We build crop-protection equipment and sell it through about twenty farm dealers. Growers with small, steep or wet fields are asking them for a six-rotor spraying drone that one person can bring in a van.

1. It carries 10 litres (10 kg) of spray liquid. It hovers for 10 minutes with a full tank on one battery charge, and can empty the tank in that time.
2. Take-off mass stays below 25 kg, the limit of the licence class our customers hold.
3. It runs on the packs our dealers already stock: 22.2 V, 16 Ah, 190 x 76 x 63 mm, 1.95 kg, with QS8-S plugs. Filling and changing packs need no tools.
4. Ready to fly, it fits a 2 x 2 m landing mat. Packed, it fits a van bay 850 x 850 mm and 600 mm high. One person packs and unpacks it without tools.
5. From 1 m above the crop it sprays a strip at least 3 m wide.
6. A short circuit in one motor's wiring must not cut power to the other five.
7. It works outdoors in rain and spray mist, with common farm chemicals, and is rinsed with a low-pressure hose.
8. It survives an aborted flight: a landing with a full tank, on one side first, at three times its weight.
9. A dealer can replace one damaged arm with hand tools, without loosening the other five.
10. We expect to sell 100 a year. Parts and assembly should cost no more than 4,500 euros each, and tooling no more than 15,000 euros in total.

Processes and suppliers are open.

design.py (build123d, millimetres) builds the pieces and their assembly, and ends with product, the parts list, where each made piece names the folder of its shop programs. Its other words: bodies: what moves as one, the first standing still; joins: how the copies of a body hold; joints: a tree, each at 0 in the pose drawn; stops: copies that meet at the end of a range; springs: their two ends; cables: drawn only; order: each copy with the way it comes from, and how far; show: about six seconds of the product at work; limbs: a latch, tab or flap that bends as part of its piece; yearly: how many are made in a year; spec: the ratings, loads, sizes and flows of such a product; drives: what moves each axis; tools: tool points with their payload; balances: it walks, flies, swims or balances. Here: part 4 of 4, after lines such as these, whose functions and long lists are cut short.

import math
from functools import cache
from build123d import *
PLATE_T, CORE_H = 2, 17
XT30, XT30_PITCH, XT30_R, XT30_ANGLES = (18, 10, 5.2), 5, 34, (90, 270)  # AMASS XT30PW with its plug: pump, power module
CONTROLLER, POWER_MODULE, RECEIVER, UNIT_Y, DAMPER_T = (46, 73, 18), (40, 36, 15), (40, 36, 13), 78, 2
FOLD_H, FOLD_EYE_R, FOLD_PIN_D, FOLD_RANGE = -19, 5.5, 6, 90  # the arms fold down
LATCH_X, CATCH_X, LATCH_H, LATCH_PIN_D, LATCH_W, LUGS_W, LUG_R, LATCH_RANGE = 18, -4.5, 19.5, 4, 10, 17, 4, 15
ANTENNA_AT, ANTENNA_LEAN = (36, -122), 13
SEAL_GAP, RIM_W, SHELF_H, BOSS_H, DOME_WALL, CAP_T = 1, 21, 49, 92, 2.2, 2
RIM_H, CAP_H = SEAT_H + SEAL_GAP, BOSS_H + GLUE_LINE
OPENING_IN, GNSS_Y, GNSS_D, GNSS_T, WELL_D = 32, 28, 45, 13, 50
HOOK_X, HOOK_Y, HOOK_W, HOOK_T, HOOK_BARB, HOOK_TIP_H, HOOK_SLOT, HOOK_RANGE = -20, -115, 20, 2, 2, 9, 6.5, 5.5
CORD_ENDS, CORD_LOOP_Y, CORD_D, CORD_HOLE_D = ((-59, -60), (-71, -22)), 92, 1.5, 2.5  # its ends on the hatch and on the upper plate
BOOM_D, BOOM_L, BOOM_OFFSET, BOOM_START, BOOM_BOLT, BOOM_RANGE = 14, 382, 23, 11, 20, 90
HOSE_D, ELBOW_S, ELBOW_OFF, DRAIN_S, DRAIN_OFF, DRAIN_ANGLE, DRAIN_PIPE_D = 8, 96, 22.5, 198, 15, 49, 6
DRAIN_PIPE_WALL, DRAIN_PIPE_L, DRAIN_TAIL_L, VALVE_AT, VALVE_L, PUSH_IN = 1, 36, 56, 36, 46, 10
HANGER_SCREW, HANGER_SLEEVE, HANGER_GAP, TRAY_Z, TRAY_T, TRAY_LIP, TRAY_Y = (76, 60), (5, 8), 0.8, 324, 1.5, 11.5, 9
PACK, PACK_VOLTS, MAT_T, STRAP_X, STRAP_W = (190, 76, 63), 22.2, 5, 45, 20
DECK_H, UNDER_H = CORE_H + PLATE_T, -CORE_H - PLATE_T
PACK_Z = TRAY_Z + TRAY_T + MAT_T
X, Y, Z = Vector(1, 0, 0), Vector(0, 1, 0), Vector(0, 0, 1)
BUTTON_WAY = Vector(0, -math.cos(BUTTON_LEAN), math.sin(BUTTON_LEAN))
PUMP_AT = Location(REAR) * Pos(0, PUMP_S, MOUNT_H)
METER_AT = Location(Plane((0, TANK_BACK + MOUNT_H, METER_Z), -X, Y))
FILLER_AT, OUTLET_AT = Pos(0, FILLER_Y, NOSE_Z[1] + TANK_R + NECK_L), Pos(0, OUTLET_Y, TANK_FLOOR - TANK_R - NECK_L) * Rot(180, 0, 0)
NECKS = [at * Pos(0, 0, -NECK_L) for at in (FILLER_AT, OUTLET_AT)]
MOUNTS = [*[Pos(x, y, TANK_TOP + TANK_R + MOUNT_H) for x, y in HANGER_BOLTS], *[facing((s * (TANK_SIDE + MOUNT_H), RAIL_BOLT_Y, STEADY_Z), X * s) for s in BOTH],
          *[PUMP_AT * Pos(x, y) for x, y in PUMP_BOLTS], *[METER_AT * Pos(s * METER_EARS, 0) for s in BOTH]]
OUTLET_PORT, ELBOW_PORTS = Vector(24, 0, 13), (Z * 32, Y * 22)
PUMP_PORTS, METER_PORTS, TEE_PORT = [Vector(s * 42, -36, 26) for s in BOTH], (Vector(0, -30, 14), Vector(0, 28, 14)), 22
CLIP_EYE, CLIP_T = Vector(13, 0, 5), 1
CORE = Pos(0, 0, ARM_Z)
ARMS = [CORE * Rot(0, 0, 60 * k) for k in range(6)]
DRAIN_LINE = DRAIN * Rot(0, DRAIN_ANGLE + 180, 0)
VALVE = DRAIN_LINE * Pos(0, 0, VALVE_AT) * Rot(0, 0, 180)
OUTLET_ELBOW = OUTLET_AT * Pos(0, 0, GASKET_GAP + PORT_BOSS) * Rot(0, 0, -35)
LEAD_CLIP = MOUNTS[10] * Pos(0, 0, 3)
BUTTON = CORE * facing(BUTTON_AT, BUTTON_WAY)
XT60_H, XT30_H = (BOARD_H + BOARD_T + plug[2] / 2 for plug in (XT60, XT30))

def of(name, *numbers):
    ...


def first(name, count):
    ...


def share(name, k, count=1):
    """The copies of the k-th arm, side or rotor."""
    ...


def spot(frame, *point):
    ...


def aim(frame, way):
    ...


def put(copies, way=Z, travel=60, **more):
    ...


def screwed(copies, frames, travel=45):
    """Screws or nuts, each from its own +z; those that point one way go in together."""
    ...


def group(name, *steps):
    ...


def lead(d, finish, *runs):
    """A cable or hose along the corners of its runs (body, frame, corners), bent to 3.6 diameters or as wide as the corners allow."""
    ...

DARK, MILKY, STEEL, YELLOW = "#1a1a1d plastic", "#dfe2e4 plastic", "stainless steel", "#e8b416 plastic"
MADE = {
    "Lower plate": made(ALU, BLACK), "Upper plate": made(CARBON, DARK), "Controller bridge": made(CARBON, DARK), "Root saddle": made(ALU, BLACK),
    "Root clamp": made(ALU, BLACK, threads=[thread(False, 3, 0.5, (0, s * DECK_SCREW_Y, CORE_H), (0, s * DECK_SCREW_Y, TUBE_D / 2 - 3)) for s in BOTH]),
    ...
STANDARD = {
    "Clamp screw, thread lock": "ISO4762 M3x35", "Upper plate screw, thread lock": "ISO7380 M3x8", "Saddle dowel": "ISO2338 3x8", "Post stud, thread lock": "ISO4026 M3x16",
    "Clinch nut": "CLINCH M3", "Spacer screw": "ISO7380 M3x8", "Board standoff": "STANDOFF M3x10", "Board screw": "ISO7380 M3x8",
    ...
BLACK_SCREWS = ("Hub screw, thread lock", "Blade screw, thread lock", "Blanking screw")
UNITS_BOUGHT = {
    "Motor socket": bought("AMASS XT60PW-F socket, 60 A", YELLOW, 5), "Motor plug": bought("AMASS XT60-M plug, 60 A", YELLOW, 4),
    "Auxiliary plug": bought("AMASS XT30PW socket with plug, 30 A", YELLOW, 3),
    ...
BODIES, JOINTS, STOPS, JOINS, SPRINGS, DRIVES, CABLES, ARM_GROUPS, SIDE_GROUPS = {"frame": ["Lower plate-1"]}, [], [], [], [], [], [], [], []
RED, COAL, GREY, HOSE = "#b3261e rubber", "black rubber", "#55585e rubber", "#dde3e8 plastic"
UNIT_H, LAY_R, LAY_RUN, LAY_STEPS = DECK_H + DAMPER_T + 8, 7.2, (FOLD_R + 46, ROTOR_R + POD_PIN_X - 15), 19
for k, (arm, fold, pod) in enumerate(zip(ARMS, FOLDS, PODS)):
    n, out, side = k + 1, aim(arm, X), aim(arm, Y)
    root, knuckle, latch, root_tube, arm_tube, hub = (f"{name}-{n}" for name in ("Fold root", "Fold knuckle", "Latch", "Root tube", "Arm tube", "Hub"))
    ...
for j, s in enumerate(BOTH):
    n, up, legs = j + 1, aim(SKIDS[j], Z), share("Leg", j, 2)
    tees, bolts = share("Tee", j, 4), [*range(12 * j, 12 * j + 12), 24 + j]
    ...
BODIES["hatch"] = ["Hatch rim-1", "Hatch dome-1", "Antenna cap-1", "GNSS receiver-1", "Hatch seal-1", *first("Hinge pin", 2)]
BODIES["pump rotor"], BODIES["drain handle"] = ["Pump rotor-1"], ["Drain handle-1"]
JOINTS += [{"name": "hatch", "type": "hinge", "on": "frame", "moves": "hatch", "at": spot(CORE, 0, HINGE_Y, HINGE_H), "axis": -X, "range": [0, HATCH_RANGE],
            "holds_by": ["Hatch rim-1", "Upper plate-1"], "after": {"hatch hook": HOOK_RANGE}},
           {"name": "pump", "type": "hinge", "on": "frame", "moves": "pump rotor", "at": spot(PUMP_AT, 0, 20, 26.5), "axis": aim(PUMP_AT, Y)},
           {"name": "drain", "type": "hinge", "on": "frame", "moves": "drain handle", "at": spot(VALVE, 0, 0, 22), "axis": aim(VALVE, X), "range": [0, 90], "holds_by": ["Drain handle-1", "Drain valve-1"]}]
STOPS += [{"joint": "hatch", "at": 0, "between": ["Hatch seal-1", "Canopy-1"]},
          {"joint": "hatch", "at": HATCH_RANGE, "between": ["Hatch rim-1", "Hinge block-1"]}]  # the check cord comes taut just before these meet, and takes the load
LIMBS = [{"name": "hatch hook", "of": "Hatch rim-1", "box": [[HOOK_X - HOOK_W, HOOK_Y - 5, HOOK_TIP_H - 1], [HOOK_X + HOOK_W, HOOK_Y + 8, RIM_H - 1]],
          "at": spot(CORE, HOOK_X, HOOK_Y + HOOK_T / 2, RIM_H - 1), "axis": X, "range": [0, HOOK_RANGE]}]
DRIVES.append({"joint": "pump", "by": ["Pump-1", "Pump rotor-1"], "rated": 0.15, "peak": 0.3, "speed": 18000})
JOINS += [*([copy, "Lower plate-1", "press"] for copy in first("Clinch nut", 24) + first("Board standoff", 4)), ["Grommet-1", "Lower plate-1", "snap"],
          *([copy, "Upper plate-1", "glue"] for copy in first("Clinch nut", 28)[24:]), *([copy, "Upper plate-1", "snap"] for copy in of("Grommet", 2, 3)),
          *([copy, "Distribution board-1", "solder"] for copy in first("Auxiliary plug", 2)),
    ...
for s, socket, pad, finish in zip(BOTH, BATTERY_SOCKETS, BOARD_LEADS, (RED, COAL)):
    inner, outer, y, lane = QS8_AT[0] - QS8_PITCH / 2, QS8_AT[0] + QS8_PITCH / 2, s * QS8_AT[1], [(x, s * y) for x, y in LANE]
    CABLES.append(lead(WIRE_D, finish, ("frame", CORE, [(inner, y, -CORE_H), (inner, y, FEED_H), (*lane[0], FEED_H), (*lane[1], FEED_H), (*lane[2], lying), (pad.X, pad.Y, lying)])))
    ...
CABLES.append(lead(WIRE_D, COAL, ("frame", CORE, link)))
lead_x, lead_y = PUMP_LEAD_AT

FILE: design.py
CABLES += [
    lead(3.5, COAL, ("frame", CORE, [(0, -XT30_R - XT30[0], XT30_H), (0, -72, XT30_H), (27, -66, 0), (36, -62, UNIT_H + 2), (POWER_MODULE[0] / 2, -66, UNIT_H + 2)])),
    lead(3, GREY, ("frame", CORE, [(0, POWER_MODULE[1] / 2 - UNIT_Y, UNIT_H), (0, -CONTROLLER[1] / 2, UNIT_H)])),
    lead(3, GREY, ("frame", CORE, [(0, UNIT_Y - RECEIVER[1] / 2, UNIT_H), (0, CONTROLLER[1] / 2, UNIT_H)])),
    lead(2, COAL, ("frame", CORE, [(*ANTENNA_AT, UNDER_H + 7), (*ANTENNA_AT, 36), (58, -70, 36), (58, 80, 36), (30, 80, UNIT_H), (RECEIVER[0] / 2, 80, UNIT_H)])),
    lead(3, GREY, ("frame", BUTTON, [(0, 0, -24), (0, 0, -34)]), ("frame", CORE, [(-16, -108, -11), (-16, -80, -8), (-28, -60, 2), (-30, -54, UNIT_H + 5), (-14, -46, UNIT_H + 5), (-12, -CONTROLLER[1] / 2, UNIT_H + 5)])),
    lead(3, COAL, ("hatch", CORE, [(0, GNSS_Y, CAP_H - GNSS_T), (0, GNSS_Y, 56), (30, 80, 54)]), ("frame", CORE, [(52, 60, 50), (48, -50, 52), (0, -58, 56), (0, -30, 56), (0, -30, UNIT_H + 7 + PLATE_T)])),
    # The hatch's check cord, knotted behind both holes
    lead(CORD_D, "black fabric", ("hatch", CORE, [(*CORD_ENDS[0], SHELF_H), (*CORD_ENDS[0], 39)]), ("frame", CORE, [(-52, CORD_LOOP_Y, 39), (-68, CORD_LOOP_Y, 28), (*CORD_ENDS[1], 28), (*CORD_ENDS[1], CORE_H)])),
    lead(4.5, COAL, ("frame", CORE, [(0, XT30_R + XT30[0], XT30_H), (0, 62, XT30_H), (lead_x + 2, 84, 0), (lead_x + 2.5, lead_y, 2)]),
         ("frame", Location(), [(lead_x + 2.5, lead_y, 345), (-34, 236, 335), (-34, 236, 280)]), ("frame", LEAD_CLIP, [CLIP_EYE + Vector(-1.3, y) for y in (11, -14)]),
         ("frame", PUMP_AT, [(22, 104, 36), (10, 72, 40), (10, 52, 40)])),
    *(lead(2.5, GREY, ("frame", CORE, [(x, CONTROLLER[1] / 2, UNIT_H + 6), (x, 45, UNIT_H + 6), (x - 15, 48 + x / 4, UNIT_H + 6), (x - 14, 99, UNIT_H + 4), (lead_x - 2.5, lead_y + dy, UNIT_H + 4)]),
           ("frame", Location(), [(lead_x - 2.5, lead_y + dy, 352 + 2 * dy), *way]), *ends)
      for x, dy, way, ends in ((-10, -2, [(-24, 249, 342), (-24, 249, 258)], [("frame", METER_AT, [(8, 6, 38), (8, 6, 24)])]),
                               (-16, 2, [(-40, 236, 338), (-40, 236, 280)], [("frame", LEAD_CLIP, [CLIP_EYE + Vector(2.3, y) for y in (11, -14)]), ("frame", PUMP_AT, [(28, 104, 32), (16, 72, 34), (16, 52, 34)])]))),
    lead(HOSE_D, HOSE, ("frame", OUTLET_ELBOW, [OUTLET_PORT - X * PUSH_IN, OUTLET_PORT + X * 55]), ("frame", PUMP_AT, [PUMP_PORTS[1] - X * 32, PUMP_PORTS[1] + X * PUSH_IN])),
    lead(HOSE_D, HOSE, ("frame", PUMP_AT, [PUMP_PORTS[0] - X * PUSH_IN, PUMP_PORTS[0] + X * 34]), ("frame", METER_AT, [(70, -84, 14), (0, -70, 14), METER_PORTS[0] + Y * PUSH_IN]))]

TIED = {"in_place": "tied"}
ORDER = [
    group("filler cap", put(["Filler cap-1"]), put(["Vent valve-1"], Z, 12)),
    group("tank", put(["Tank-1"]), *(put([f"Tank mount-{k}", f"Tank insert-{k}"], aim(at, Z), 15) for k, at in enumerate(MOUNTS, 1)),
          *screwed(first("Tank neck", 2), NECKS, 20), put(["Breather-1"], Z, 15), put(["Strainer-1"], Z, 45), put(["Cap gasket-1"], Z, 10), put(["@filler cap"], Z, 20),
          put(["Suction strainer-1"], -Z, 50), put(["Cap gasket-2"], -Z, 10), put(["Outlet cap-1"], -Z, 20), put(["Outlet elbow-1"], -Z, 20), put(["Pump-1", "Pump rotor-1"], aim(PUMP_AT, Z), 20), put(["Flow meter-1"], Y, 20), put(["Lead clip-1"], Y, 25),
          *screwed(first("Tank screw", 6), MOUNTS[6:], 20), put(["Hose tee-1"], Z, 20)),
    *SIDE_GROUPS, *ARM_GROUPS,
    group("board", put(["Distribution board-1"]), put(first("Motor socket", 6) + first("Auxiliary plug", 2), Z, 15)),
    group("lower plate", put(["Lower plate-1"]), put(first("Clinch nut", 24) + first("Board standoff", 4), -Z, 15), put(["Grommet-1"], Z, 10), put(first("Spacer", 6), Z, 10),
          put(first("Battery socket", 2), -Z, 15), put(first("Battery socket screw", 4), Z, 15), put(first("Spacer screw", 6), -Z, 15), put(["Antenna-1", "Antenna whip-1"], -Z, 15), put(["Antenna nut-1"], Z, 15),
          put(["@board"], Z, 40), put(first("Board screw", 4), Z, 15)),
    group("canopy", put(["Canopy-1"]), put(["Arming button-1"], BUTTON_WAY, 35), put(["Button nut-1"], -BUTTON_WAY, 30), put(["Hinge block-1"], Z, 15), put(first("Hinge screw", 2), -Z, 15)),
    group("upper plate", put(["Upper plate-1"]), put(first("Clinch nut", 28)[24:], -Z, 15), put(of("Grommet", 2, 3), Z, 10)),
    group("hatch", put(["Hatch rim-1"]), put(["Hatch seal-1"], -Z, 45), put(["Hatch dome-1"], Z, 20), put(["Antenna cap-1"], Z, 20), put(["GNSS receiver-1"], -Z, 50)),
    put(["@tank"]), put(["@side 1"], X, 120), put(["@side 2"], -X, 120), *screwed(first("Steady screw", 2), MOUNTS[4:6], 20),
    put(first("Hanger sleeve", 4), Z, 35), put(["Battery tray-1"], Z, 90), put(["Battery mat-1"], Z, 90), put(["Battery liner-1"], Z, 90), put(first("Hanger screw", 4)), put(["@lower plate"], Z, 140), put(first("Leg socket screw, thread lock", 8), Z, 15),
    *(put([f"Motor plug-{k + 1}"], aim(arm, X), 12) for k, arm in enumerate(ARMS)),
    *(put([f"@saddle {k + 1}"], Z, 20) for k in range(12)),
    *(step for k in range(6) for step in (put([f"@arm {k + 1}"], Z, 50), put(share("Root clamp", k, 2), Z, 30), put(share("Clamp screw, thread lock", k, 4)))),
    put(["@upper plate"], Z, 20), put(first("Upper plate screw, thread lock", 24) + of("Spacer screw", 7, 8) + first("Post stud, thread lock", 4), Z, 20), put(first("Canopy post", 4), Z, 15),
    put(["Controller bridge-1"], Z, 30), put(first("Bridge screw", 4), Z, 15),
    put(["Controller damper-1", *first("Unit damper", 2)], Z, 30),
    put(["Flight controller-1", "Power module-1", "Receiver-1"], Z, 30), put(["@canopy"], Z, 90), put(first("Canopy screw", 4), Z, 15),
    {"put": ["@hatch"], "path": [Y * (HOOK_BARB + 0.3), Z * 45]},
    put(["Hinge pin-1"], X, 24), put(["Hinge pin-2"], -X, 24),
    put(first("Hose elbow", 2) + ["Drain tee-1"], -Y, 50), {"put": first("Elbow tie", 2) + first("Drain tie", 2) + first("Boom tie", 4), **TIED},
    put(["Drain pipe-1"], aim(DRAIN_LINE, Z), 20), put(["Drain valve-1", "Drain handle-1"], aim(DRAIN_LINE, Z), 20), put(["Drain tail-1"], aim(DRAIN_LINE, Z), 20),
    *({"put": [pack], "path": [Z * (TRAY_Z + TRAY_LIP + 0.2 - PACK_Z), -X * 170, Y * aside, -X * 130]} for pack, aside in zip(first("Battery", 2), (4, -22))),  # either side of the fold's stop
    {"put": first("Battery strap", 2), **TIED}, put(first("Battery plug", 2), -Z, 15),
    *(put([f"@hub {k + 1}"], Z, 15) for k in range(6)), put(first("Blade washer", 24)[0::2], Z, 15), put(first("Blade CW", 6) + first("Blade CCW", 6), Z, 20), put(first("Blade washer", 24)[1::2], Z, 15),
    put(first("Blade wave washer", 12), Z, 15), put(first("Hub plate", 6), Z, 15), put(first("Hub screw, thread lock", 12) + first("Blade screw, thread lock", 12), Z, 25)]  # each rotor is then balanced on its motor


def all_six(name, value):
    return {name.format(k + 1): value(k) if callable(value) else value for k in range(6)}


product = {
    "name": "Hexacopter T-120 agricultural spraying drone",
    "yearly": 100,
    "pieces": {**{name: {"folder": name.lower().replace(" ", "_"), **piece} for name, piece in MADE.items()},
               **{name: {"bought": size, "finish": "blackened steel" if name in BLACK_SCREWS else STEEL} for name, size in STANDARD.items()}, **UNITS_BOUGHT},
    "bodies": BODIES, "joins": JOINS, "joints": JOINTS, "stops": STOPS, "limbs": LIMBS, "springs": SPRINGS, "drives": DRIVES,
    "tools": [{"on": "Tank-1", "at": [0, 37, 210], "payload_kg": 10}],  # the middle of the liquid
    "balances": True,
    # 44.4 V, 72 A in loaded hover, 218 A at most for the seconds of full throttle: two packs, QS8-S plugs (110 A lasting, 300 A peak), 8 AWG leads.
    #   One unbroken lead joins the packs in series, and two feed the middle of the distribution board. Pulling either plug cuts all drives.
    #   Six speed controllers, 36 A peak each: a 60 A fuse each, so one arm's short leaves five flying; XT60 plugs and 12 AWG pairs through the arms.
    #   Each feeds its motor by three phase leads, the front two a lamp as well. Pump, 1.4 A, and power module, 0.3 A: fused XT30 plugs on the board.
    # 5 V, 3 A from the power module: flight controller, and through it receiver with antenna, GNSS receiver, flow meter and arming button.
    #   The button is on the controller's safety switch input, whose own processor blocks all motor and pump outputs. There is no contactor, whose dropping out would crash the aircraft.
    # Signal leads run from the flight controller to each speed controller and to the pump. The motors have no brake and no encoder.
    # Liquid, 1.2 L/min at 3 bar: 80 mesh suction strainer, outlet cap, pump (its bypass opens at 3.5 bar and passes the full flow at 4), flow meter, tee, front legs, booms,
    #   100 mesh tip strainers, nozzles. The drain on the left leg bleeds the pump, and with it running empties the tank.
    "cables": CABLES,
    "order": ORDER,
    "show": [{"move": {**all_six("rotor {}", lambda k: 1800 if k % 2 else -1800), "pump": 1440}, "seconds": 3, "steady": True},
             {"move": {**all_six("blade {}a", 88), **all_six("blade {}b", -88), **all_six("latch {}", LATCH_RANGE), "boom 1": BOOM_RANGE, "boom 2": BOOM_RANGE, "hatch hook": HOOK_RANGE}, "seconds": 1.5},
             {"move": {**all_six("fold {}", FOLD_RANGE), "hatch": 70}, "seconds": 1.5}],
    # The mass, with batteries and an empty tank, is an estimate; so are the power and the run time, which are those of hovering with a full tank.
    "spec": {"grams": 14800, "volts": 2 * PACK_VOLTS, "watts": 3200, "run_hours": 0.17, "use": "outdoor, wet",
             "flows": [{"of": "water", "bar": 0.05, "in": spot(FILLER_AT, 0, 0, -15), "out": spot(OUTLET_ELBOW, OUTLET_PORT - X * (PUSH_IN + 1)), "bore": 4},
                       {"of": "water", "bar": 4, "in": spot(DRAIN_LINE, 0, 0, VALVE_AT), "out": spot(VALVE, 0, 0, VALVE_L + DRAIN_TAIL_L - PUSH_IN - 2), "open": {"drain": 90}, "shut": {"drain": 0}, "bore": 4}]},
}
